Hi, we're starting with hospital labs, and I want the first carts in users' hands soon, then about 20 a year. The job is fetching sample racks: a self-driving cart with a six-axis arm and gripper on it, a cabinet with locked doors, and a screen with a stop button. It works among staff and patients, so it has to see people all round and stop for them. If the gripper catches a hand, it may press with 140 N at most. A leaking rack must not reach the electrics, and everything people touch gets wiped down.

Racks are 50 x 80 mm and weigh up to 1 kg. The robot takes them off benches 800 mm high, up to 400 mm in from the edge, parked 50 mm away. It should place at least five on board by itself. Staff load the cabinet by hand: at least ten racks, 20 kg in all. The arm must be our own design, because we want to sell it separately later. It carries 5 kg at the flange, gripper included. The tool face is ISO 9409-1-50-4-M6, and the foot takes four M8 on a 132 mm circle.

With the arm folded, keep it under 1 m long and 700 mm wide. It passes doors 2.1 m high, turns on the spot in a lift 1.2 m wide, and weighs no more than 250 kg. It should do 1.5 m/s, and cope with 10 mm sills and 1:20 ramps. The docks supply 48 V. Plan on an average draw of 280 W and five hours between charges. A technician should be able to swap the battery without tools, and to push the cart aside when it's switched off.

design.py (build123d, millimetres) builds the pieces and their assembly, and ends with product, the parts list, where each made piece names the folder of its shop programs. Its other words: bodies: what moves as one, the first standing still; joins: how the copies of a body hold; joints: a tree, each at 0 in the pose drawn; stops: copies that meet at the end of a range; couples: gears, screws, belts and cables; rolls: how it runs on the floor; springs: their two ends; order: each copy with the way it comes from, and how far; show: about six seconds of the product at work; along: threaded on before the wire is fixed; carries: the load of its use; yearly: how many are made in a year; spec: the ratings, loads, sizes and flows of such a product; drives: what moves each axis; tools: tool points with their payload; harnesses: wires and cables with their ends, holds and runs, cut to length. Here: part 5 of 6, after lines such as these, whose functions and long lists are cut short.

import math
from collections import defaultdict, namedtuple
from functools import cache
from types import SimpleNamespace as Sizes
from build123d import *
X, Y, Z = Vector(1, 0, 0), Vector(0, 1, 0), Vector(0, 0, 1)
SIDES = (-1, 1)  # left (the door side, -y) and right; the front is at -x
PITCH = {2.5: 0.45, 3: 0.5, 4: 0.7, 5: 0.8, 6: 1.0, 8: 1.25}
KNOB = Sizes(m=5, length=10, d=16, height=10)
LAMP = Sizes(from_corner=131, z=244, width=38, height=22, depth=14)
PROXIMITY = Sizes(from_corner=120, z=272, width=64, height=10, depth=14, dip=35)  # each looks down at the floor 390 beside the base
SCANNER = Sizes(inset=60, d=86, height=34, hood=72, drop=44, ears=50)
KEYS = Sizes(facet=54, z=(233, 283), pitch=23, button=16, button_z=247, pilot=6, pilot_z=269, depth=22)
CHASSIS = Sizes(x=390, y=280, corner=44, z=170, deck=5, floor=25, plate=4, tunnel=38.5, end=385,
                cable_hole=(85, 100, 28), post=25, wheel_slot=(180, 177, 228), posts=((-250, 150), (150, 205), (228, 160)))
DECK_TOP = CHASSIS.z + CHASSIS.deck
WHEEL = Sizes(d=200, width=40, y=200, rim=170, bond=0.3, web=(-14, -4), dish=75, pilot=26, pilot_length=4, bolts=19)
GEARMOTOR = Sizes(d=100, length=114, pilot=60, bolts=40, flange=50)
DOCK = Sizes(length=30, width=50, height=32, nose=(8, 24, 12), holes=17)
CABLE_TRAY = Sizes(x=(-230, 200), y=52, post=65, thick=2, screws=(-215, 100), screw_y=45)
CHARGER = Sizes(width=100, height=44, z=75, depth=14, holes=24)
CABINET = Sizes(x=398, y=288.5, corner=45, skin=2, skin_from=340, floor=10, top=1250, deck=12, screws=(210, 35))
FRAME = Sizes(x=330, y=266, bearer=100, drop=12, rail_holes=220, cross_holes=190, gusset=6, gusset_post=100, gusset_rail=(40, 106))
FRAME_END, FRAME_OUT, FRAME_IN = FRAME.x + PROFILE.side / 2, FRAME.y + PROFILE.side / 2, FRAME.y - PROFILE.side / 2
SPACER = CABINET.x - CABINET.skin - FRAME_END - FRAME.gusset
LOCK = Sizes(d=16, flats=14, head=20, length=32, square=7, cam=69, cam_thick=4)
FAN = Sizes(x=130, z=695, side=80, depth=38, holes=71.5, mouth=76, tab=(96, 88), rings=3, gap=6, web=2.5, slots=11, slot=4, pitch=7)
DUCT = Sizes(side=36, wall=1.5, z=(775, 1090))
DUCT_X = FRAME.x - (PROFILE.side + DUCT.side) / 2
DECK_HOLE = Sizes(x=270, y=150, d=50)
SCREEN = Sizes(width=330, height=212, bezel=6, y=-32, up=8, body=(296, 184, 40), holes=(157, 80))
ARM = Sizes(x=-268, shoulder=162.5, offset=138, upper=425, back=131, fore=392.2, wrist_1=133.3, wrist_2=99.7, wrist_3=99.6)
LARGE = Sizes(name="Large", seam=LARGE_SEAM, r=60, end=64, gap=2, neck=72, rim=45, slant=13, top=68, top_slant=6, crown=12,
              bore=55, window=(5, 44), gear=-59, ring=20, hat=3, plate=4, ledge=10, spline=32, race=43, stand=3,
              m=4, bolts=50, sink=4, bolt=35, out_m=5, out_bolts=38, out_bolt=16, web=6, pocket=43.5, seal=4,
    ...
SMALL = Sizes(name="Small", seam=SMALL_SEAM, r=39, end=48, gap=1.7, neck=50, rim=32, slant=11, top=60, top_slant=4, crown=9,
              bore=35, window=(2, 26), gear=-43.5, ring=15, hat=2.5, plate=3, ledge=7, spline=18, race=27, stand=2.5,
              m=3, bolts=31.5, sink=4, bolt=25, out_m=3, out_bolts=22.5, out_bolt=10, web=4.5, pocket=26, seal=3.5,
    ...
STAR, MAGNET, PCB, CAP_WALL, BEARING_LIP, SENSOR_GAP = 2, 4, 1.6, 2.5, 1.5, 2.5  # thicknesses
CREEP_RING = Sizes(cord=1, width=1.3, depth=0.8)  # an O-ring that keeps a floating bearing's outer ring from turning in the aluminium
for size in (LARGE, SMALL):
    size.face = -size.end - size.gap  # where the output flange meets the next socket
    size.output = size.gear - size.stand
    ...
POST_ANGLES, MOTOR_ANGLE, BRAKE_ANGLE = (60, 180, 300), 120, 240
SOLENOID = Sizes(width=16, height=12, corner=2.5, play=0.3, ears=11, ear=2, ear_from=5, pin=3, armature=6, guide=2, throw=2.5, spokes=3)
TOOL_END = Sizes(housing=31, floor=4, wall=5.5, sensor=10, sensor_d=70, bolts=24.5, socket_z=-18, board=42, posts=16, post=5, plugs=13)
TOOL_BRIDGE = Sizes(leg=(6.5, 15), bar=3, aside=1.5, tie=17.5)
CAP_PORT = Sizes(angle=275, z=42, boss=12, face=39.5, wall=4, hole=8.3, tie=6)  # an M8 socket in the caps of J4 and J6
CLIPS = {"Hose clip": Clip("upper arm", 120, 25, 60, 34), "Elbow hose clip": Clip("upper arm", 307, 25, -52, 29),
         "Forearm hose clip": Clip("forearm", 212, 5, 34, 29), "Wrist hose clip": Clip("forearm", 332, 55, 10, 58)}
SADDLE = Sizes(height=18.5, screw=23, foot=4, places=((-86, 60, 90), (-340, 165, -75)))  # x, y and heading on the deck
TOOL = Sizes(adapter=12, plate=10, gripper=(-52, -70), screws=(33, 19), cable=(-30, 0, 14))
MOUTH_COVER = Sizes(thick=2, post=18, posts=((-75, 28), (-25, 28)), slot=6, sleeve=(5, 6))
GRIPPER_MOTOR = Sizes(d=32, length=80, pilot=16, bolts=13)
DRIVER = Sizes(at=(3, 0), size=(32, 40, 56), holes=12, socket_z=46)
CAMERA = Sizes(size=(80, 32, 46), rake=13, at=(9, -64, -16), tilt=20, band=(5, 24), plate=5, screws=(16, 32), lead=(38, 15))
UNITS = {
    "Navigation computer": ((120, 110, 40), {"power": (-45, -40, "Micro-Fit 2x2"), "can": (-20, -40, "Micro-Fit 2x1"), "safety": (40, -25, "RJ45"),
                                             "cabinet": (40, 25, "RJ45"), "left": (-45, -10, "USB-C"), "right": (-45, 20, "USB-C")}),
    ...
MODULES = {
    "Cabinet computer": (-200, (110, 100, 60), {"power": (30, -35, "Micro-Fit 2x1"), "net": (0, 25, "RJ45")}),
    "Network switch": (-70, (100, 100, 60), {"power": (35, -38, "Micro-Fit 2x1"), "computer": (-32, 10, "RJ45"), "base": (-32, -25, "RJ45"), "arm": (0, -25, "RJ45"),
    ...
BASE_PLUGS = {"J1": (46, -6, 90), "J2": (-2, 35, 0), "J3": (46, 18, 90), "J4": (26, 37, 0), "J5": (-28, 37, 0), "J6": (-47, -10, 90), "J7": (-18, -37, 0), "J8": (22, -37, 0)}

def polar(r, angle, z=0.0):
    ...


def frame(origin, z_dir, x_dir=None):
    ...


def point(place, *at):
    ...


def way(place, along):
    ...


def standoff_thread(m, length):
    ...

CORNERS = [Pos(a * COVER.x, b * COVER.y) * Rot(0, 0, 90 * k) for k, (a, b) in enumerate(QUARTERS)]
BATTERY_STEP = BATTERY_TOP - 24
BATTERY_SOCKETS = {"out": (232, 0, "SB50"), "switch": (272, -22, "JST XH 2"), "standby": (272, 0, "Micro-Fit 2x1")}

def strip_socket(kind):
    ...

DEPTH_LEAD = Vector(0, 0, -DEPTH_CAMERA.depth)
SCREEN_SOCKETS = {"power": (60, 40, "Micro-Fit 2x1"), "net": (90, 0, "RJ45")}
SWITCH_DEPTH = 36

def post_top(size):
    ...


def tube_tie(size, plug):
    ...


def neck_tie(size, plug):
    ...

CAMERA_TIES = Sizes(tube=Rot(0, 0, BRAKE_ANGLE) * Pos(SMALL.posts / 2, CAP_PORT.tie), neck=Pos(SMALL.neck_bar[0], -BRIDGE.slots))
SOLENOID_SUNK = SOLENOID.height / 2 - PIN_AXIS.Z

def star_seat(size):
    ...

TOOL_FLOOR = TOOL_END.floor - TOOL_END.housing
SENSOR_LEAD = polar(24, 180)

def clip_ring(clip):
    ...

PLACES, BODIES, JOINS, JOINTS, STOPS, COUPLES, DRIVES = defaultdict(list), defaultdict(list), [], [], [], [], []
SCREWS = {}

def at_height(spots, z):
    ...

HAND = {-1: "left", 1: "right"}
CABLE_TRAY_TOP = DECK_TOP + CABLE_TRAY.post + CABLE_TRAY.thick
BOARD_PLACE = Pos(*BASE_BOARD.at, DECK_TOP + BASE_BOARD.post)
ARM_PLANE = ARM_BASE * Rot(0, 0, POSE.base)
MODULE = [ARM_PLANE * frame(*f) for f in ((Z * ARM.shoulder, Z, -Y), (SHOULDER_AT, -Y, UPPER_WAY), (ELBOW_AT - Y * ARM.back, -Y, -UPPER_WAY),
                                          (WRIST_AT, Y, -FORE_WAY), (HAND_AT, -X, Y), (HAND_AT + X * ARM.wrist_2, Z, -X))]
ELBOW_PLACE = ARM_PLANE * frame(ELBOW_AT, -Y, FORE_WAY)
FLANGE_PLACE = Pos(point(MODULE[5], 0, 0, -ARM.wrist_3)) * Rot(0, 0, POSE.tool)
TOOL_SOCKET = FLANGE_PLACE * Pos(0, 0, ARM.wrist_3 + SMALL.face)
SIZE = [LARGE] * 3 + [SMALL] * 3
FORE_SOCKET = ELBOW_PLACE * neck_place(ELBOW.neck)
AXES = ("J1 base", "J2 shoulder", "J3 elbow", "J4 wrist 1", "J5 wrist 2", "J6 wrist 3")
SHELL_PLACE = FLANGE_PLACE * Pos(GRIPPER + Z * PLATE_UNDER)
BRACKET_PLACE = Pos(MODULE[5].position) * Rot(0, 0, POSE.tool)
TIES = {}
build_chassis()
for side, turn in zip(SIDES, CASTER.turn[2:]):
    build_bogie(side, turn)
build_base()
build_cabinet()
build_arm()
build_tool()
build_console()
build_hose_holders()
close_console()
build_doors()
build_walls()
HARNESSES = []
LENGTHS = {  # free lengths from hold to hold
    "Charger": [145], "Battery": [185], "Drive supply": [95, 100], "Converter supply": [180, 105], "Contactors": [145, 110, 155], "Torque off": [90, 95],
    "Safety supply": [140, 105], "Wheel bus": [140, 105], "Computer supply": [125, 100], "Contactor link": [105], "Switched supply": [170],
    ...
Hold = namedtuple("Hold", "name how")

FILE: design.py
def socket(unit, name, copy=1):
    (*_, top), sockets = ((BATTERY_STEP,), BATTERY_SOCKETS) if unit == "Battery" else UNITS.get(unit) or MODULES[unit][1:]
    (x, y, plug), place = sockets[name], PLACES[unit][copy - 1]
    return {"on": f"{unit}-{copy}", "by": plug, "at": tuple(point(place, x, y, top)), "out": tuple(way(place, Z)), "row": tuple(way(place, X)), "keyed": "by label and length"}


def lead(piece, copy, at, out, row, by="lead"):
    place = PLACES[piece][copy - 1]
    return {"on": f"{piece}-{copy}", "by": by, "at": tuple(point(place, Vector(at))), "out": tuple(way(place, out)), "row": tuple(way(place, row))}


def angled_plug(piece, copy, by, toward):
    """On a panel socket; its cable leaves toward a side of the socket."""
    return {**lead(piece, copy, (0, 0, 8), Z, Z.cross(toward), by), "exit": tuple(way(PLACES[piece][copy - 1], toward))}


def plug(board, ref, **more):
    return {"board": board, "ref": ref, "keyed": "by label and length", **more}


def tie(name, height=8.5, aside=0, **more):
    mount, place = TIES[name]
    return Hold(name, {"tie": mount, "at": tuple(point(place, 0, aside, height)), "along": tuple(way(place, X)), **more})


def harness(name, after, ends, runs, **conductors):
    """runs: ends, holds and points in turn; dictionaries among them say how the run is covered or laid."""
    holds, laid, lengths = {}, [], iter(LENGTHS.get(name, ()))
    for run in runs:
        stations, words, via = [s for s in run if not isinstance(s, dict)], {k: v for s in run if isinstance(s, dict) for k, v in s.items()}, []
        for k, station in enumerate(stations):
            if isinstance(station, Hold):
                holds[station.name], station = station.how, station.name
            via += [tuple(Vector(station))] if not isinstance(station, str) else [station, next(lengths, 0)] if k < len(stations) - 1 else [station]
        laid.append({"via": via, **words})
    HARNESSES.append({"name": name, "after": after, "ends": ends, "holds": holds, "runs": laid, **conductors})


def cores(*wires, ends="ab", first=1):
    """Wires from pin to pin, each as net, size and colour, amps."""
    return [[net, f"{ends[0]}.{first + k}", f"{ends[1]}.{k + 1}", size, amps] for k, (net, size, amps) in enumerate(wires)]


def supply(net, size, amps):
    return (net, f"{size} red", amps), ("GND", f"{size} black", amps)


def xt_supply(net, size, amps):
    """XT30, XT60 and XT90 plugs have minus on pin 1."""
    return supply(net, size, amps)[::-1]


def signals(nets, size="AWG26", amps=0.1):
    return [(net, f"{size} {colour}", amps) for net, colour in zip(nets.split(), ("white", "blue", "yellow", "green", "brown", "grey", "violet", "orange"))]


def ready_made(cable):
    return {"cables": [{**cable, "from": "a", "to": "b"}]}


def link(name, after, a, b, route, wires=(), cable=None):
    """One lead between two ends: loose wires, or a ready-made cable."""
    conductors = ready_made(cable) if cable else {"wires": cores(*wires)}
    harness(name, after, {"a": a, "b": b}, [["a", *route, "b"]], **conductors)


def arch(start, end, rise, out=Z):
    """Three points of a bow between two sockets that face the same way."""
    a, b = Vector(start["at"]), Vector(end["at"])
    return [a + (b - a) * f + out * (rise * h) for f, h in ((0.15, 0.85), (0.5, 1), (0.85, 0.85))]


PATCH, USB, COAX = {"kind": "Cat6 slim patch cable", "d": 4, "amps": 0.3}, {"kind": "USB cable", "d": 3.5, "amps": 0.5}, {"kind": "coax RG178", "d": 1.8}
CAMERA_CABLE = {"kind": "Cat6 robot cable", "d": 5, "amps": 0.2}
DRESSED, TWISTED, BRAID = {"dressed": True}, {"cover": "twisted"}, {"cover": "braid"}


def wire_base():
    after, board = "@hatch", "Base board-1"

    def over(name, a, b, wires):
        """From a unit on the left, over the cable tray, to one on the right."""
        hold = tie(name)
        spots = [Vector(end["at"]) if "at" in end else point(BOARD_PLACE, *BASE_PLUGS[end["ref"]][:2]) for end in (a, b)]
        left, right = at_height([spot * 0.75 + Vector(hold.how["at"]) * 0.25 for spot in spots], CABLE_TRAY_TOP + 10)
        link(name, after, a, b, [left, hold, right, TWISTED], wires)

    link("Charger", "Battery dock-1", lead("Charging contacts", 1, (0, 0, 0), -Z, X), lead("Battery dock", 1, (-DOCK.length / 2, 0, -DOCK.height / 2), -Z, Y, "XT60"),
         [(-310, 0, CHARGER.z)], xt_supply("CHARGE", "AWG12 silicone", 20))
    ends = socket("Battery", "out"), socket("Fuse block", "battery")
    link("Battery", after, *ends, arch(*ends, 68), supply("+48V", "10 mm2 silicone", 37.6))
    drives = xt_supply("+48V", "AWG10 silicone", 19)
    over("Drive supply", socket("Contactor", "in"), socket("Fuse block", "drives"), drives)
    over("Converter supply", socket("Base converter", "in"), socket("Fuse block", "converter"), xt_supply("+48V", "AWG18 silicone", 2.8))
    hold, ends = tie("Contactors"), {"a": socket("Safety controller", "contactors"), **{f"contactor {n}": socket("Contactor", "coil", n) for n in (1, 2)}}
    harness("Contactors", after, ends, [["a", (70, 70, 252), hold, BRAID], [hold, (140, -52, 252), "contactor 1"], [hold, (112, -60, 252), (135, -104, 245), "contactor 2"]],
            wires=[wire for n in (1, 2) for wire in cores(*supply(f"COIL{n}", "AWG22", 0.3), *signals(f"MIRROR{n} MIRROR{n}_BACK", "AWG22"), ends=("a", f"contactor {n}"), first=4 * n - 3)])
    over("Torque off", socket("Wheel controller", "torque off"), socket("Safety controller", "torque off"), signals("STO_A STO_A_BACK STO_B STO_B_BACK", "AWG22"))
    over("Safety supply", plug(board, "J3"), socket("Safety controller", "power"), supply("+24V", "AWG20", 1))
    over("Wheel bus", socket("Wheel controller", "can"), socket("Navigation computer", "can"), signals("CAN_H CAN_L", "AWG24"))
    over("Computer supply", plug(board, "J2"), socket("Navigation computer", "power"), [*supply("+24V", "AWG20", 1.5), *signals("CAN_H CAN_L", "AWG24")])
    ends = socket("Contactor", "out"), socket("Contactor", "in", 2)
    link("Contactor link", after, *ends, arch(*ends, 52), drives)
    ends = socket("Contactor", "out", 2), socket("Wheel controller", "power")
    link("Switched supply", after, *ends, arch(*ends, 62), drives)
    ends = socket("Base converter", "logic"), socket("Wheel controller", "logic")
    link("Wheel logic", after, *ends, arch(*ends, 35), supply("+24V", "AWG20", 0.3))
    ends = {"battery": socket("Battery", "standby"), "switch": lead("Brake release switch", 1, (0, 0, -KEYS.depth), -Z, X), "brakes": socket("Wheel controller", "release"),
            "safety": socket("Safety controller", "release")}
    hold = tie("Brake release")
    harness("Brake release", after, ends, [["battery", (285, -30, 240), (280, -80, 205), hold], ["switch", (255, -140, 195), hold],
                                           [hold, (215, -135, 215), (150, -139, 228), (70, -125, 240), "brakes", TWISTED],
                                           [hold, (272, -85, 215), (215, -45, 258), (140, -30, 266), tie("Release crossing"), (110, 55, 252), (50, 66, 248), "safety", TWISTED]],
            wires=[["STANDBY", "battery.1", "switch.1", "AWG22 red", 0.6], ["KEYED", "switch.2", "safety.1", "AWG22 orange", 0.6], ["RELEASE", "safety.2", "brakes.1", "AWG22 white", 0.6],
                   ["GND", "battery.2", "brakes.2", "AWG22 black", 0.6], ["KEY", "safety.3", "switch.3", "AWG22 blue", 0.1], ["KEY_BACK", "switch.4", "safety.4", "AWG22 yellow", 0.1]])
    link("Board supply", after, socket("Base converter", "out"), plug(board, "J1"), [(105, -175, 232), (20, -160, 230), tie("Board supply"), (-80, -128, 228)], supply("+24V", "AWG18", 3.5))
    ends = socket("Navigation computer", "safety"), socket("Safety controller", "net")
    link("Safety network", after, *ends, arch(*ends, 62), cable=PATCH)
    x, y, _ = CHASSIS.cable_hole
    for copy, s in enumerate(SIDES, 1):
        for name, end, hole, wires in (("motor", socket("Wheel controller", HAND[s]), (x, y + 6), signals("U V W", "AWG16 silicone", 9.5)),
                                       ("sense", socket("Wheel controller", f"{HAND[s]} sense"), (x - 3, y - 6), signals("+5V GND A B INDEX HEAT BRAKE+ BRAKE-")),
                                       ("speed", socket("Safety controller", f"{HAND[s]} speed"), (x + 5, y - 2), signals("+5V GND SIN+ SIN- COS+ COS-"))):
            out, hole, (end_x, end_y, _) = (X + Z * (0.3 if name == "speed" else 1)).normalized(), Vector(hole[0], s * hole[1]), end["at"]
            start = {"on": f"Wheel gearmotor-{copy}", "by": "lead", "at": tuple(Vector(0, hole.Y, WHEEL.d / 2) + out * (GEARMOTOR.d / 2 - 4)), "out": tuple(out), "row": (0, 1, 0)}
            name = f"{HAND[s].title()} {name}"
            onward = [(60, (hole.Y + end_y) / 2, 256)] if s * end_y > 0 else [(hole.X, s * 70, 252), tie(name), (end_x + 10, end_y + 8 * s, 255)]
            link(name, after, start, end, [hole + Z * CHASSIS.z, hole + Z * 220, *onward, TWISTED], wires)
        name, end = f"{HAND[s].title()} camera", socket("Navigation computer", HAND[s])
        link(name, after, lead("Depth camera", copy, DEPTH_LEAD, -Z, X), end, [(-290, s * 35 + 15, 258), (-215, end["at"][1] - 30, 268)], cable=USB)
    scan = {"kind": "8x0.14 screened twisted pair", "d": 5.4,
            "cores": [[net, str(k), str(k), size.split()[1], amps] for k, (net, size, amps) in enumerate(signals("+24V GND OSSD1 OSSD2 TX+ TX- RX+ RX-", amps=0.2), 1)]}
    link("Rear scanner", after, lead("Safety scanner", 1, (0, -SCANNER.d / 2, 22), -Y, X), socket("Safety controller", "rear"),
         [(265, 190, 250), (195, 232, 242), tie("Rear scanner"), (45, 222, 255), (22, 180, 268)], cable=scan)
    link("Front scanner", after, lead("Safety scanner", 2, (0, -SCANNER.d / 2, 22), -Y, X), socket("Safety controller", "front"),
         [(-265, -190, 250), (-200, -235, 242), tie("Front scanner"), (-70, -200, 245), (-50, -90, 252), tie("Scanner crossing"), (-28, 60, 264)], cable=scan)
    trunks = ([(-115, -70, 245), tie("Corner 1"), (-60, 45, 256), (100, 45, 262), (230, 70, 255), (268, 150, 240)],
              [(-185, -70, 245), tie("Corner 2"), (-235, 70, 250), (-275, 145, 238)], [(-205, -122, 235), (-268, -132, 238)],
              [(-160, -160, 240), (-70, -180, 240), tie("Corner 4"), (110, -195, 250), (215, -140, 250), (262, -148, 238)])
    for k, (corner, trunk, (kind, copy)) in enumerate(zip(CORNERS, trunks, STRIPS)):
        hold = tie(f"Lamps {k + 1}")
        ends, runs, wires = {"a": plug(board, f"J{k + 4}")}, [["a", *trunk, hold, BRAID]], []
        for n in (0, 1):
            for item, piece, nets in ((LAMP, "Signal lamp", f"AUX LAMP{k}"), (PROXIMITY, "Proximity sensor", f"AUX GND NEAR{2 * k + n}")):
                end = f"{piece.split()[1]} {n + 1}"
                ends[end] = lead(piece, 2 * k + n + 1, (0, 0, -item.depth), -Z, X)
                runs.append([hold, point(corner, -98, -98, 243), point(PLACES[piece][2 * k + n], 0, 0, -45), end])
                wires += cores(*signals(nets), ends=("a", end), first=len(wires) + 1)
        strip = f"{kind} light strip"
        ends["strip"] = lead(strip, copy, strip_socket(kind), Z, X, "JST XH 2")
        loop = [] if k else [(290, 140, 192), tie("Hatch lead"), *at_height(HATCH_LOOP, DECK_TOP + 8)]
        runs.append([hold, point(corner, -122, -122, 230), point(corner, -128, -128, 216), *loop, point(PLACES[strip][copy - 1], strip_socket(kind) + Vector(5, 0, 30)), "strip"])
        harness(f"Corner {k + 1}", after, ends, runs, wires=wires + cores(*signals("AUX STRIP", amps=0.2), ends=("a", "strip"), first=11))
    hold = tie("Buttons")
    ends, runs, wires = {"a": plug(board, "J8")}, [["a", (-115, -160, 235), (-60, -215, 238), tie("Button lead"), (200, -238, 240), hold, BRAID]], []
    for piece, copy, nets in (("Halt button", 1, "KEY0 GND"), ("Resume button", 1, "KEY1 GND"), ("Power button", 1, "KEY2 GND"), ("Pilot lamp", 1, "AUX PILOT0"), ("Pilot lamp", 2, "AUX PILOT1")):
        end = f"{piece.split()[0].lower()} {copy}"
        ends[end] = lead(piece, copy, (0, 0, -KEYS.depth), -Z, X)
        runs.append([hold, point(PLACES[piece][copy - 1], 0, 0, -KEYS.depth - 20), end])
        wires += cores(*signals(nets), ends=("a", end), first=len(wires) + 1)
    ends["battery"] = socket("Battery", "switch")
    runs.append([hold, (240, -205, 245), (262, -130, 245), (265, -45, 240), "battery", TWISTED])
    wires += cores(*signals("ON ON_BACK"), ends=("power 1", "battery"), first=3)
    harness("Base buttons", after, ends, runs, wires=wires)


STRIPS = (("End", 2), ("Side", 2), ("End", 1), ("Side", 1))
HATCH_LOOP = ((290, 95), (265, 112), (242, 132), (220, 108), (235, 76), (270, 75))  # the slack for the hatch lies on the deck beside the battery's bay


def up_the_duct(start, k):
    """The runs from a socket on the rail to the top of the rear duct, and the tie there; k is the cable's place in the bundle."""
    x, _, z = start["at"]
    foot, top = [tie(name, 7.2, 4.2 * (k - 2)) for name in ("Duct foot", "Duct top")]
    return [["a", (x + 30, 120 - 5 * k, z + 20), (240, 150, 665 + 5 * k), (DUCT_X, 232, 692), foot], [foot, top, {"in": "Cable duct-2"}]], top


def into_the_console(k):
    spot = Vector(DECK_HOLE.x, DECK_HOLE.y) + polar(12, 72 * k)
    return [(spot.X + 12, spot.Y + 60, 1180), spot + Z * (CABINET.top - CABINET.deck / 2)]


def wire_cabinet():
    after = "Arm controller-1"

    def riser(name, low, high, wires=(), cable=None):
        a, b = Vector(low["at"]), Vector(high["at"])
        link(name, after, low, high, [a + Z * 70, ((a.X + 3 * b.X) / 4, min((a.Y + b.Y) / 2, 118), b.Z - 30), BRAID if wires else {}], wires, cable)

    stop = signals("STOP_A STOP_A_BACK STOP_B STOP_B_BACK GUARD_A GUARD_A_BACK GUARD_B GUARD_B_BACK", "AWG22")
    riser("Cabinet supply", socket("Fuse block", "cabinet"), socket("Cabinet fuses", "in"), xt_supply("+48V", "AWG12 silicone", 15.8))
    riser("Base stop", socket("Safety controller", "cabinet"), socket("Safety relay", "base"), stop + [("FREE", "AWG22 red", 0.6), ("FREE_BACK", "AWG22 black", 0.6)])
    riser("Base network", socket("Navigation computer", "cabinet"), socket("Network switch", "base"), cable=PATCH)
    riser("Arm supply", socket("Arm controller", "power"), socket("Cabinet fuses", "arm"), xt_supply("+48V", "AWG14 silicone", 13))
    riser("Arm stop", socket("Arm controller", "stop"), socket("Safety relay", "arm"), stop)
    riser("Arm network", socket("Arm controller", "net"), socket("Network switch", "arm"), cable=PATCH)
    ends = socket("Cabinet fuses", "converter"), socket("Cabinet converter", "in")
    link("Cabinet converter", after, *ends, arch(*ends, 40, -Y), xt_supply("+48V", "AWG18 silicone", 2.8))
    ends = socket("Cabinet computer", "net"), socket("Network switch", "computer")
    link("Computer network", after, *ends, arch(*ends, 65, -Y), cable=PATCH)
    ends = {"a": socket("Cabinet converter", "out"), **{unit.split()[1]: socket(unit, "power") for unit in ("Safety relay", "Network switch", "Cabinet computer")}}
    harness("Cabinet 24 V", after, ends, [["a", *arch(ends["a"], ends[end], 35 + 45 * k, -Y), end] for k, end in enumerate(list(ends)[1:])],
            wires=[wire for k, end in enumerate(list(ends)[1:]) for wire in cores(*supply("+24V", "AWG20", 1.2), ends=("a", end), first=2 * k + 1)])
    ends, hold, wires = {"a": socket("Cabinet converter", "fans")}, tie("Fans"), []
    runs = [["a", (75, 145, 612), (15, 150, 615), (0, 200, 630), hold, TWISTED]]
    for copy, s in enumerate(SIDES, 1):
        ends[f"fan {copy}"] = lead("Cabinet fan", copy, (-s * FAN.side / 2, 0, -FAN.depth / 2), X * -s, Y)
        runs.append([hold, (s * 12, FRAME_IN - 5, FAN.z), f"fan {copy}", TWISTED])
        wires += cores(*supply("+24V", "AWG22", 0.2), ends=("a", f"fan {copy}"), first=2 * copy - 1)
    harness("Fans", after, ends, runs, wires=wires)

    after = "@console"
    for name, k, start, end, route, conductors in (
            ("Screen supply", 2, socket("Cabinet converter", "screen"), screen_socket("power"), [(245, 110, 1320), (238, 40, 1375)], {"wires": cores(*supply("+24V", "AWG20", 0.9))}),
            ("Screen network", 1, socket("Network switch", "screen"), screen_socket("net"), [(255, 135, 1300), (242, 78, 1335)], ready_made(PATCH)),
            ("Router network", 4, socket("Network switch", "router"), socket("Router", "net"), [(275, 120, 1300), (274, 65, 1328)], ready_made(PATCH))):
        runs, top = up_the_duct(start, k)
        harness(name, after, {"a": start, "b": end}, [*runs, [top, *into_the_console(k), *route, "b"]], **conductors)
    ends, hold, wires = {"a": socket("Safety relay", "buttons")}, tie("Console buttons"), []
    runs, top = up_the_duct(ends["a"], 0)
    runs = [[*run, BRAID] for run in (*runs, [top, *into_the_console(0), (290, 140, 1270), hold])]
    for piece, nets, route in (("Emergency stop button", "STOP_A STOP_A_BACK STOP_B STOP_B_BACK FREE FREE_BACK", [(315, 70, 1275), (295, 120, 1305), (272, 168, 1345)]),
                               ("Reset button", "+24V RESET", [(320, 70, 1272), (318, 130, 1285), (308, 165, 1300)]),
                               ("Mode selector", "+24V MODE", [(325, 0, 1258), (290, -110, 1270), (266, -150, 1290)])):
        end = piece.split()[0].lower()
        ends[end] = lead(piece, 1, (0, 0, -SWITCH_DEPTH), -Z, X)
        runs.append([hold, *route, end, TWISTED])
        wires += cores(*signals(nets, "AWG24", 0.6 if "FREE" in nets else 0.1), ends=("a", end), first=len(wires) + 1)
    harness("Console buttons", after, ends, runs, wires=wires)
    for name, piece, copy, route in (("a", "Hanging aerial", 1, [(238, -189, 1425), (238, -160, 1350), (250, -60, 1320)]),
                                     ("b", "Slanted aerial", 1, [(252, -189, 1425), (260, -160, 1345), (282, -60, 1315)]),
                                     ("c", "Slanted aerial", 2, [(250, 170, 1425), (262, 135, 1365), (290, 30, 1322)])):
        link(f"Aerial {name}", after, lead(piece, copy, (0, 0, -10), -Z, X), socket("Router", name), route, cable=COAX)


def screen_socket(name):
    x, y, by = SCREEN_SOCKETS[name]
    return lead("Touch panel", 1, (x, y, -SCREEN.body[2]), -Z, X, by)


def wire_arm():
    """Each lead is tied to a lead bridge on both sides of the joint that it crosses."""
    def drive(k, ref, **more):
        return plug(f"{SIZE[k].name} drive board-{k % 3 + 1}", ref, **more)

    def tied(k, spot, half):
        """half: half the lead's thickness."""
        place = MODULE[k] * spot * Pos(0, 0, post_top(SIZE[k]) + half)
        return Hold(f"bridge {k + 1}", {"tie": f"{SIZE[k].name} lead bridge-{k % 3 + 1}", "at": tuple(place.position), "along": tuple(way(place, X))})

    def down_the_tube(k, start=SMALL.tube_plug, half=1.6):
        size = SIZE[k]
        return [tied(k, tube_tie(size, start), half), *[point(MODULE[k], 0, 0, z) for z in (size.hub_z, size.output - size.web)]]

    def into_the_neck(k, start=SMALL.neck_plug, half=1.6):
        size = SIZE[k]
        gap = (size.flat + size.bore) / 2
        return [tied(k, neck_tie(size, start), half), *[point(MODULE[k], x, start[1], z) for x, z in ((gap, size.board_z), (gap, size.window[0] + 10), (size.r + 4, size.window[0]))]]

    data = signals("BUS_A BUS_B", "AWG26 PTFE flex")

    def wrist(amps):
        return [*supply("+48V", "AWG22 PTFE flex", amps), *data]

    for k, (size, place) in enumerate(zip(SIZE, MODULE)):
        board, gap, copy = drive(k, "J3")["board"], (size.flat + size.bore) / 2, k % 3 + 1
        motor, brake, over = place * Rot(0, 0, MOTOR_ANGLE), place * Rot(0, 0, BRAKE_ANGLE), size.loop + (2 if size is LARGE else -4)
        link(f"J{k + 1} motor", board, lead(f"{size.name} stator", copy, polar(size.lead, MOTOR_ANGLE, size.stator_z[1]), Z, polar(1, MOTOR_ANGLE + 90)), drive(k, "J3", fitted_in_place=True),
             [*[point(motor, x, 0, z) for x, z in ((size.lead, size.case_top + 4), (gap, size.case_top + 5), (gap, over), (size.motor_plug, over))], DRESSED],
             signals("U V W", *(("AWG16 PTFE", 11) if size is LARGE else ("AWG24 PTFE", 2.1))))
        link(f"J{k + 1} brake", board, lead(f"{size.name} brake solenoid", copy, (size.coil / 2 - 2.5, 5, SOLENOID.height - SOLENOID_SUNK), Z, Y), drive(k, "J4"),
             [*[point(brake, x, size.brake_plug[1], size.board_z + 17) for x in (gap - 1, size.brake_plug[0])], DRESSED], signals("BRAKE_FEED BRAKE", "AWG26 PTFE"))
    # Up to the elbow, power and data are two pairs with plugs of their own. Where a short stretch takes a joint's turn, the wires lie loose.
    for name, port, (tube, neck), (tube_at, neck_at), aside, half, lay, wires in (
            ("Power", "arm", ("J1", "J2"), (LARGE.tube_plug, LARGE.neck_plug), 2.5, 2.3, {}, xt_supply("+48V", "AWG16 PTFE flex", 13)),
            ("Bus", "bus", ("J5", "J6"), (LARGE.tube_data, LARGE.neck_data), -2.5, 1.2, TWISTED, data)):
        start, hold = socket("Arm controller", port), tie("Arm bus", aside=aside)
        harness(f"{name} to J1", "@" + AXES[0], {"a": start, "b": drive(0, tube)},
                [["a", Vector(start["at"]) + Vector(-10, 20, 60), (-270, 150, 660), (-DUCT_X, 245, 700), *[(aside - DUCT_X, FRAME.y, z) for z in DUCT.z], (-280, 200, 1185), hold, TWISTED],
                 [hold, (ARM.x, 25, 1195), (ARM.x, 0, CABINET.top), *down_the_tube(0, tube_at, half)[::-1], "b", lay]], wires=cores(*wires))
        link(f"{name} to J2", "@" + AXES[1], drive(0, neck), drive(1, tube), [*into_the_neck(0, neck_at, half), *down_the_tube(1, tube_at, half)[::-1], lay], wires)
        link(f"{name} to J3", "@" + AXES[2], drive(1, neck), drive(2, neck), [*into_the_neck(1, neck_at, half), *into_the_neck(2, neck_at, half)[::-1], TWISTED], wires)
    threaded, ((_, *fused), *others) = {"fitted_in_place": True}, wrist(4)
    link("Bus to J4", "@" + AXES[3], drive(2, "J7"), drive(3, "J2", **threaded),
         [*down_the_tube(2, LARGE.wrist_plug), point(ELBOW_PLACE, 15, 0, 15), FORE_SOCKET.position, *into_the_neck(3)[::-1], TWISTED], [("WRIST_FEED>+48V", *fused), *others])
    for k in (3, 4):
        link(f"Bus to J{k + 2}", "@" + AXES[k + 1], drive(k, "J1", **threaded), drive(k + 1, "J2"), [*down_the_tube(k), *into_the_neck(k + 1)[::-1]], wrist(6 - k))
    # The camera's two pairs, a star quad, pass J4 and J5 on their axes beside the bus, from the socket in J4's cap to the one in J6's.
    def from_the_socket(k):
        """The loop round a post lets the cap come off."""
        loop = [point(MODULE[k], polar(*spot)) for spot in ((30, 290, 42), (30, 320, 47), (31, 295, 52), (22, 268, 52))]
        return [*loop, tied(k, CAMERA_TIES.tube, 1)._replace(name=f"cap {k + 1}")]

    def to_the_next(k, aside):
        tube = [p + way(MODULE[k], polar(2.5, aside)) for p in down_the_tube(k)[1:]]
        return [*tube, *into_the_neck(k + 1, tuple(CAMERA_TIES.neck.position), 1)[::-1]]

    a, b = ({**lead("Camera socket", copy, (0, 0, -6), -Z, Y, "solder"), "pitch": 1.5} for copy in (1, 2))
    link("Camera link", "@" + AXES[5], a, b, [*from_the_socket(3), *to_the_next(3, 200), *to_the_next(4, 330), *from_the_socket(5)[::-1], TWISTED],
         signals("TX+ RX+ TX- RX-", "AWG28 PTFE flex"))  # in the pin order of the D-coded M8 socket
    bridge, (upper, tube, _) = PLACES["Tool lead bridge"][0], down_the_tube(5, half=1.3)
    lower = Hold("tool", {"tie": "Tool lead bridge-1", "at": tuple(point(bridge, 0, 0, TOOL_BRIDGE.tie)), "along": tuple(way(bridge, Z)), "after": "Tool lead bridge-1"})
    upper.how["after"] = "@tool end"
    harness("Bus to tool", "Tool board-1", {"a": drive(5, "J1", after="@tool end", **threaded), "b": plug("Tool board-1", "J1")}, [["a", upper, tube, lower, "b"]],
            wires=cores(*supply("TOOL_FEED>+48V", "AWG26 PTFE flex", 1.1), first=5) + [[net, f"a.{pin}", f"b.{pin}", *rest] for pin, (net, *rest) in enumerate(data, 3)])


def wire_tool():
    top = TOOL_FLOOR + TOOL_END.post + PCB + 14
    link("Tool socket", "Tool socket-1", lead("Tool socket", 1, (0, 0, -6), -Z, Y), plug("Tool board-1", "J2", fitted_in_place=True),
         [*[point(TOOL_SOCKET, x, 0, z) for x, z in ((22, TOOL_END.socket_z), (21, top), (TOOL_END.plugs, top))], DRESSED],
         [*supply("+24V", "AWG26 PTFE", 1.2), *signals("TOOL_A TOOL_B IN0 IN1 OUT0 OUT1", "AWG26 PTFE")])
    link("Force sensor", "Tool socket-1", lead("Force sensor", 1, SENSOR_LEAD + Z * TOOL_END.sensor, Z, Y), plug("Tool board-1", "J3", fitted_in_place=True),
         [*[point(TOOL_SOCKET, x, 0, top) for x in (SENSOR_LEAD.X + 1, -TOOL_END.plugs)], DRESSED], signals("SENSOR_FEED GND BUS_A BUS_B", "AWG28 PTFE"))
    tool_cores = [[net, str(k + 1), str(k + 1), colour, 1.2] for k, (net, colour) in enumerate((("+24V", "brown"), ("GND", "blue"), ("TOOL_A", "white"), ("TOOL_B", "black")))]
    link("Tool cable", "@gripper", angled_plug("Tool socket", 1, "M8 8", polar(1, 135)), lead("Gripper driver", 1, (DRIVER.size[0] / 2, 0, 8), X, Y),
         [point(FLANGE_PLACE, p) for p in ((55, -32, 4), (35, -58, -6), (5, -70, -7))], cable={"kind": "4x0.25 twisted pair cable", "d": 4.4, "cores": tool_cores})
    link("Gripper motor", "@gripper drive", lead("Gripper motor", 1, (-GRIPPER_MOTOR.d / 2, 0, GRIPPER_MOTOR.length - 10), -X, Y),
         {**lead("Gripper driver", 1, (-DRIVER.size[0] / 2, 0, DRIVER.socket_z), -X, Y, "JST PH 8"), "after": "@tool plate", "fitted_in_place": True},
         [*[point(SHELL_PLACE, *TOOL.cable[:2], z) for z in (-18, 35)], {"cover": "sleeve"}], signals("MOTOR+ MOTOR- +5V GND A B BRAKE+ BRAKE-", "AWG26 PTFE", 1.2))

def wire_hose():
    """The hose is clipped to the deck behind the foot and to both links. The bow on the deck winds round the foot as J1 turns,
    and the loop under the elbow round J3. It ends over J4, where the camera's line goes inside the wrists"""
    def gripped(name, piece, place, copy=1):
        place = PLACES[piece][copy - 1] * place
        return Hold(name, {"by": f"{piece}-{copy}", "at": tuple(place.position), "along": tuple(way(place, Z))})

    def on_deck(*spots):
        return at_height(spots, CABINET.top + SADDLE.height)

    def by_arm(*spots):
        return [point(ARM_PLANE, *spot) for spot in spots]

    start, gland = socket("Network switch", "camera"), gripped("gland", "Hose gland", Pos(0, 0, 20))
    saddles = [gripped(f"saddle {k}", "Hose saddle", frame(Z * SADDLE.height, X), k) for k in (1, 2)]
    clips = [gripped(name, piece, clip_ring(clip)) for name, (piece, clip) in zip(("upper 1", "upper 2", "fore 1", "fore 2"), CLIPS.items())]
    mouth = Hold("mouth", {"at": tuple(point(MODULE[3], polar(66, 92, 38))), "along": tuple(way(MODULE[3], polar(1, 205)))})
    inside, top = up_the_duct(start, 3)
    harness("Camera hose", "@console back", {"a": start, "b": angled_plug("Camera socket", 1, "M8 4", Y)},
            [*inside, [top, *into_the_console(3), (290, 105, 1288), (340, 30, 1268), tie("Camera relief", 7.5, after="@console"), (320, -140, 1270), gland],
             [gland, *on_deck((110, -150), (10, -95), (-68, -25)), saddles[0], *on_deck((-105, 175), (-210, 255), (-315, 235)), saddles[1],
              *on_deck((-290, 100), (-190, 50), (-85, -40), (-65, -160), (-150, -260)), (-260, -245, 1275), (-335, -185, 1335), (-340, -160, 1430), *clips[:2],
              *by_arm((-135, -90, 490), (-160, 30, 500), (-120, 140, 505), (-15, 140, 510), (70, 85, 535)), *clips[2:], mouth, {"cover": "conduit 20"}],
             [mouth, *[point(MODULE[3], polar(52, angle, CAP_PORT.z)) for angle in (135, 175, 215)], "b"]], **ready_made(CAMERA_CABLE))
    link("Camera cable", f"@{AXES[5]} cap", angled_plug("Camera socket", 2, "M8 4", -X), lead("Wrist camera", 1, (CAMERA.lead[0], CAMERA.size[1] / 2, CAMERA.lead[1]), Y, X),
         [point(BRACKET_PLACE, polar(*spot)) for spot in ((54, 55, -5), (47, 20, -5), (48, -20, 3))], cable=CAMERA_CABLE)


wire_base()
wire_cabinet()
wire_arm()
wire_tool()
wire_hose()


# ================================================================ Parts list

S235, ALU, SHEET, SECTION, CAST = "mild steel S235", "aluminium 6061-T6", "aluminium 5052-H32", "aluminium 6063-T6", "aluminium A356"
BLACK, DARK, WHITE, GREY = "#1c1c1e paint", "#37383b paint", "#e6e9e6 paint", "#77787a paint"
DARK_PLASTIC, BLACK_PLASTIC, PALE_BLUE, ANODISED = "#37383b plastic", "#141414 plastic", "#9fbdd2 plastic", "aluminium"
MADE = [
    (S235, BLACK, ("Chassis deck", "Tunnel wall", "Tunnel floor", "Tunnel end", "Chassis post", "Pivot lug", "Hatch lug", "Caster pad", "Bogie arm", "Bogie boss", "Caster shelf",
                   "Spring shelf")),
    (S235, "zinc steel", ("Traction weight", "Spring seat", "Lock cam")),
    ("spring steel", "blackened steel", ("Bogie spring",)),
    ("steel C45", "blackened steel", ("Pivot pin", "Large brake star", "Small brake star", "Pinion", "Rack jaw")),
    ("alloy steel 42CrMo4", "steel", ("Large rotor shaft", "Small rotor shaft")),
    ("stainless steel 304", "stainless steel", ("Shelf", "Deck tray", "Large cable tube", "Small cable tube")),
    ("phosphor bronze", "bronze", ("Large clutch washer", "Small clutch washer")),
    (SHEET, DARK, ("Left skirt", "Right skirt", "Front skirt", "Rear skirt", "Side cover", "Front cover", "Rear cover", "Sensor tray")),
    (SHEET, WHITE, ("End wall", "Back wall", "Door panel", "Console hood", "Left cheek", "Right cheek", "Console foot", "Console back")),
    (SHEET, ANODISED, ("Gusset", "Door stop", "Electrical panel", "Guard panel", "Cable tray", "Deck cover", "Drip apron", "Camera hood")),
    (SHEET, BLACK, ("Mouth cover",)),
    (SECTION, ANODISED, ("Door post", "Back post", "Long rail", "Cross rail", "Mullion", "Hinge stile", "Lock stile", "Door rail", "Shelf bearer")),
    (ALU, DARK, ("Top plate",)),
    (ALU, WHITE, ("Floor plate",)),
    (ALU, GREY, ("Wrist flange",)),
    (ALU, ANODISED, ("Wheel hub", "Deck", "Arm foot", "Upper arm tube", "Forearm tube", "Forearm plug", "Large motor case", "Small motor case", "Large adapter plate", "Small adapter plate",
                     "Large output flange", "Small output flange", "Large encoder hub", "Small encoder hub",
                     "Tool housing", "Tool flange", "Tool adapter", "Tool plate", "Gripper base", "Finger root")),
    (CAST, GREY, ("Large housing", "Small housing", "Elbow casting")),
    ("PETG", DARK_PLASTIC, ("Corner ledge", "Corner cover", "Control corner", "Wheel arch")),
    ("PA12", BLACK_PLASTIC, ("Waist corner", "Switch corner", "Hatch spine", "Camera mount", "Gripper shell", "Camera bracket",
                             "Large lead bridge", "Small lead bridge", "Tool lead bridge")),
    ("PA12", PALE_BLUE, ("Large cap", "Small cap", "Socket cap")),
    ("PA12", "#c9cdd0 plastic", ("Rack pusher", "Finger")),
    ("acrylic", "#1478ff plastic", ("Side diffuser", "End diffuser", "Hatch diffuser")),
    ("acrylic", "clear", ("Camera pane",)),
    ("acetal (POM)", "white plastic", ("Rack nest",)),
    ("rubber EPDM", "black rubber", ("Large band", "Middle band", "Small band")),
    ("rubber NBR", "#b9bcbf rubber", ("Finger pad",)),
    ("foam", "black rubber", ("Large gasket", "Small gasket", "Shelf foam")),
    ("FR4", "green", ("Large drive board", "Small drive board", "Tool board", "Base board")),
]
PIECES = {name: {"folder": name.lower().replace(" ", "_"), "material": material, "finish": finish} for material, finish, names in MADE for name in names}
PIECES.update({name: {"bought": f"{standard} M{m}x{length}", **({"finish": "zinc steel"} if standard == "ISO7380" else {})} for name, (standard, m, length) in SCREWS.items()})


def thread(male, d, pitch, z0, z1):
    return {"male": male, "d": d, "pitch": pitch, "from": [0, 0, z0], "to": [0, 0, z1]}


def buy(what, finish, material, grams, *threads):
    """One bought unit; grams names its pieces."""
    for name, mass in grams.items():
        PIECES[name] = {"bought": what, "finish": finish, "material": material, "grams": mass, **({"threads": list(threads)} if threads else {})}


STANDOFFS = {"Board standoff": (3, 12, 5), "Large cap standoff": (3, LARGE.upper_post, 6), "Small cap standoff": (3, SMALL.upper_post, 6),
             "Tool board standoff": (3, TOOL_END.post, 3.5), "Wall spacer": (5, SPACER, FRAME.gusset), "Tray standoff": (5, CABLE_TRAY.post, CHASSIS.deck),
             "Cover standoff": (3, MOUTH_COVER.post, 5)}
for name, (m, length, stud) in STANDOFFS.items():
    buy(f"hexagon standoff M{m} x {length:g}, male and female", "zinc steel", "steel", {name: round(0.02 * m * m * length, 1)},
        thread(True, m, PITCH[m], 0, -stud), thread(False, m, PITCH[m], length, length - standoff_thread(m, length)))
PIECES.update({"Clinch nut": {"bought": "CLINCH M4"}, "Insert": {"bought": "INSERT M4x6"}, "Foot dowel": {"bought": "ISO2338 8x20"}, "Tool dowel": {"bought": "ISO2338 6x12"}})
buy("flanged sintered bronze bush 20 x 24 x 20", "bronze", "sintered bronze", {"Pivot bush": 25})
buy("large washer ISO 7093 for M8", "zinc steel", "steel", {"Pivot washer": 6})
buy("knurled thumb screw M5 x 10 with a white head", "white plastic", "steel", {"Thumb screw": 4}, thread(True, KNOB.m, PITCH[KNOB.m], 0, -KNOB.length))
buy("brushless gear motor 48 V 450 W, 16:1, with encoder, safety encoder and 1 N m brake", BLACK, "steel", {"Wheel gearmotor": 4000, "Wheel gearmotor output": 700})
buy("polyurethane tyre 200 x 40 x 170, for bonding", "#3a3833 rubber", "polyurethane", {"Tyre": 550})
buy("swivel castor 125 x 38, 200 kg, with tapped plate", BLACK, "steel", {"Caster plate": 550, "Caster fork": 500, "Caster wheel": 450})
PIECES["Caster wheel"].update(finish="#3a3833 plastic", material="PA6")
buy("lithium-ion battery 48 V 34 Ah with handle, protection, thermistor, 40 A fuse, on/off input, main output cut at 5% charge, standby output fused at 2 A and switched 20 A charging port",
    BLACK_PLASTIC, "ABS", {"Battery": 12000})
buy("floating blind-mate battery connector 48 V 25 A", "#2a2622 plastic", "PA6", {"Battery dock": 60})
buy("docking contact block 48 V 25 A", "#2a2622 plastic", "PA6", {"Charging contacts": 220})
buy("safety laser scanner 24 V 4 W, 275 degrees", BLACK_PLASTIC, "PC", {"Safety scanner": 670})
buy("stereo depth camera 90 x 25 x 25, USB 3, 2 W", BLACK_PLASTIC, "PC", {"Depth camera": 75})
buy("snap-in LED signal lamp 24 V 1 W", "#f4f0ee plastic", "PC", {"Signal lamp": 14})
buy("snap-in infrared proximity sensor 24 V 0.3 W, beam 35 degrees down", "#0a0a0a plastic", "PC", {"Proximity sensor": 12})
for name, colour in (("Halt button", "#d0342c"), ("Resume button", "#8a8d90"), ("Power button", "#9fe0b4")):
    buy(f"snap-in 16 mm push button 24 V, {name.split()[0].lower()}" + ", two poles" * (name == "Power button"), f"{colour} plastic", "PC", {name: 8})
buy("snap-in 6 mm LED pilot lamp 24 V 0.2 W", "#6a6d70 plastic", "PC", {"Pilot lamp": 2})
buy("snap-in 16 mm key switch 60 V 2 A, two poles, key free only when off", BLACK_PLASTIC, "PC", {"Brake release switch": 18})
buy("sealed self-adhesive LED strip IP65, 24 V 4 W, 370 long, with socket", "white plastic", "PET", {"Side light strip": 18})
buy("self-adhesive LED strip 24 V 2 W, 170 long, with socket", "white plastic", "PET", {"End light strip": 9})
for name, what, grams in (
        ("Navigation computer", "fanless navigation computer 24 V 35 W", 900),
        ("Safety controller", "safety controller 24 V 8 W with two speed monitors and a standstill contact 60 V 2 A", 450),
        ("Fuse block", "fuse block 58 V with fuses of 25, 20 and 5 A", 250),
        ("Wheel controller", "two-axis servo controller 48 V, 25 A peak an axis, with 24 V logic supply, safe torque off, brake outputs and brake release input", 600),
        ("Contactor", "safety contactor 48 V 50 A with mirror contact, coil 24 V", 350), ("Base converter", "DC converter 48 V to 24 V 120 W", 250),
        ("Arm controller", "DC arm controller 48 V 720 W with safety board and 15 A electronic bus fuse", 4300), ("Router", "wireless router, power over Ethernet 6 W", 220),
        ("Cabinet computer", "rail computer 24 V 25 W", 800), ("Network switch", "rail Ethernet switch 24 V with PoE", 450),
        ("Safety relay", "rail safety relay 24 V, two channels, with two feed-through terminals", 260),
        ("Cabinet converter", "rail DC converter 48 V to 24 V 120 W", 500), ("Cabinet fuses", "rail fuse terminal 58 V with fuses of 15 and 5 A", 200)):
    buy(what, "#55595e plastic" if name in MODULES else "#55595e paint", "PC" if name in MODULES else "aluminium", {name: grams})
buy("axial fan 80 x 80 x 38, 24 V 4 W, 85 m3/h, with M4 threads", BLACK_PLASTIC, "PA6", {"Cabinet fan": 170})
buy("snap-in air inlet with G3 filter mat, for a 124 x 124 hole", "#e6e9e6 plastic", "ABS", {"Inlet filter": 110})
buy("snap-in blanking plug for a 12 hole", "#d5d8d5 plastic", "PA6", {"Blanking plug": 0.6})
buy("steel spacer sleeve 3.2 x 5 x 6", "zinc steel", "steel", {"Finger sleeve": 0.5})
buy("top-hat rail 35 x 7.5, EN 60715", "zinc steel", "steel", {"Mounting rail": 200})
buy("self-adhesive wiring duct 36 x 36", "#8b8f93 plastic", "PVC", {"Cable duct": 110})
buy("self-adhesive cable tie mount 19 x 19", "white plastic", "PA6", {"Tie mount": 1})
buy("rubber grommet for a 28 hole in 5 plate", "black rubber", "rubber", {"Chassis grommet": 3})
buy("rubber grommet for a 50 hole in 12 plate", "black rubber", "rubber", {"Deck grommet": 10})
buy("zinc profile hinge 60 x 50", "#8d8a86 paint", "zinc", {"Frame leaf": 55, "Door leaf": 50})
buy("cam lock 16 x 32 with detent", "#55565a paint", "zinc", {"Lock barrel": 25}, thread(True, LOCK.d, 1, 0, 0.5 - LOCK.length))
buy("cam lock 16 x 32 with detent", "chrome", "zinc", {"Lock plug": 22})
NUTS = {"Lock nut": (1, LOCK.d, 19, 4), "Switch nut": (1, 22, 27, 6), "Aerial nut": (0.706, 6.35, 8, 2), "Gland nut": (1.5, 25, 32, 6), "Socket nut": (1, 8, 10, 2)}
for name, (pitch, d, flats, thick) in NUTS.items():
    buy(f"panel nut {d:g} x {pitch:g}", "zinc steel", "brass", {name: round(0.0085 * thick * (0.866 * flats ** 2 - 0.785 * d ** 2), 1)}, thread(False, d, pitch, 0, thick))
buy("rubber buffer 15 x 20 with M4 stud", "black rubber", "rubber", {"Door buffer": 6}, thread(True, 4, 0.7, 0, -6))
buy("12 inch display panel 24 V 20 W", "#16181b plastic", "aluminium", {"Touch panel": 2300})
buy("12 inch touch glass with its foam tape", "#93a6c9 plastic", "glass", {"Touch glass": 140})
for name, what, finish in (("Emergency stop button", "22 mm emergency stop button 60 V 2 A, three break contacts", "#b3202a plastic"),
                           ("Reset button", "22 mm push button 24 V", "#3c3f44 plastic"), ("Mode selector", "22 mm mode switch 24 V", BLACK_PLASTIC)):
    buy(what, finish, "PA6", {name: 40}, thread(True, 22, 1, 0, -14))
buy("wireless whip aerial with knuckle on SMA bulkhead", BLACK_PLASTIC, "ABS", {"Slanted aerial": 7}, thread(True, 6.35, 0.706, 0, -10))
buy("wireless whip aerial, angled, on SMA bulkhead", BLACK_PLASTIC, "ABS", {"Hanging aerial": 7}, thread(True, 6.35, 0.706, 0, -10))
buy("conduit gland M25 for 27 hose", BLACK_PLASTIC, "PA6", {"Hose gland": 22}, thread(True, 25, 1.5, 0, -11))
buy("screw-down conduit clip for 27 hose", BLACK_PLASTIC, "PA6", {"Hose saddle": 8})
for name, clip in CLIPS.items():
    buy(f"indexing conduit clip for 27 hose, {clip.stand} high, set to {clip.swivel} degrees", BLACK_PLASTIC, "PA6", {name: round(8 + 0.18 * clip.stand)})
buy("hook-and-loop strap 18 x 360", "black fabric", "fabric", {"Upper arm strap": 8})
buy("hook-and-loop strap 18 x 320", "black fabric", "fabric", {"Forearm strap": 7})
for size, gear, motor, brake, masses in ((LARGE, 25, "570 W, 1.8 N m", 2, (130, 520, 400, 130, 600, 280, 23, 3)), (SMALL, 14, "100 W, 0.25 N m", 0.4, (45, 140, 140, 28, 160, 38, 15, 2))):
    buy(f"strain wave reducer size {gear}, 101:1, high-torque hat type, with crossed roller bearing", "steel", "steel",
        {f"{size.name} {piece}": grams for piece, grams in zip(("flexspline", "crossed roller bearing", "circular spline", "wave generator"), masses)})
    buy(f"frameless brushless motor 48 V {motor}", "copper", "steel", {f"{size.name} stator": masses[4], f"{size.name} rotor": masses[5]})
    buy(f"spring-applied pin brake solenoid {size.coil} x {SOLENOID.width} x {SOLENOID.height}, 48 V, 1 W holding and 16 W for 0.1 s, {brake} N m", "zinc steel", "steel",
        {f"{size.name} brake solenoid": masses[6], f"{size.name} brake pin": masses[7]})
    buy(f"PEEK plain bush {size.tube} x {size.tube + 2} x {size.bush}", "#4a4036 plastic", "PEEK", {f"{size.name} tube bush": 0.5})
    for piece, what, grams in (("clutch spring", f"wave spring washer {2 * star_seat(size):g} x {2 * size.washer:g} x {size.clutch_spring}", (1.5, 0.3)),
                               ("bearing spring", f"wave spring washer for a {size.bearing[1]} bearing bore", (0.6, 0.3)),
                               ("circlip", f"circlip for a {2 * star_seat(size):g} shaft, DIN 471", (1.6, 0.9))):
        buy(what, "blackened steel", "spring steel", {f"{size.name} {piece}": grams[size is SMALL]})
        PIECES[f"{size.name} {piece}"]["flexible"] = True
    PIECES[f"{size.name} bearing O-ring"] = {"bought": f"ORING {size.bearing[1]}x{CREEP_RING.cord}"}
    buy(f"magnet ring for motor encoder, {2 * size.magnet} across, N42SH, magnetised across its diameter", "#303030 plastic", "NdFeB", {f"{size.name} motor encoder ring": 8})
    buy(f"magnet ring for absolute output encoder, bore {2 * size.hub}, N42SH, magnetised across its diameter", "#303030 plastic", "NdFeB", {f"{size.name} output encoder ring": 6})
    buy(f"rotary lip seal {2 * size.seam.bore:g} x {2 * size.bore} x {size.seal}", "black rubber", "rubber NBR", {f"{size.name} lip seal": 4})
    PIECES.update({f"{size.name} bearing {ring_name} ring": {"bought": f"BEARING {size.bearing_name}"} for ring_name in ("inner", "outer")})
buy("six-axis force and torque sensor 70 x 10, 24 V", "steel", "steel", {"Force sensor": 110})
buy("self-adhesive thermal pad 9 x 9 x 5.5, 6 W/mK", "#8fa3b8 rubber", "silicone", {"Thermal pad": 1})
buy("M8 panel socket, 8 pins, with leads", "chrome", "brass", {"Tool socket": 6}, thread(True, 8, 1, 0, -6))
buy("M8 panel socket, 4 pins, D-coded, with solder cups", "chrome", "brass", {"Camera socket": 5}, thread(True, 8, 1, 0, -6))
buy("3D wrist camera, power over Ethernet 5 W", "#4a4844 paint", "aluminium", {"Wrist camera": 190})
buy("servo driver 24 V 2 A, RS-485", "#77756e paint", "aluminium", {"Gripper driver": 95})
buy("DC gear motor 32 mm, 24 V 20 W, 111:1, with encoder and brake", BLACK, "steel", {"Gripper motor": 330, "Gripper motor shaft": 10})
buy("miniature profile rail MGN9H with carriage", "steel", "steel", {"Guide rail": 32, "Guide carriage": 26})
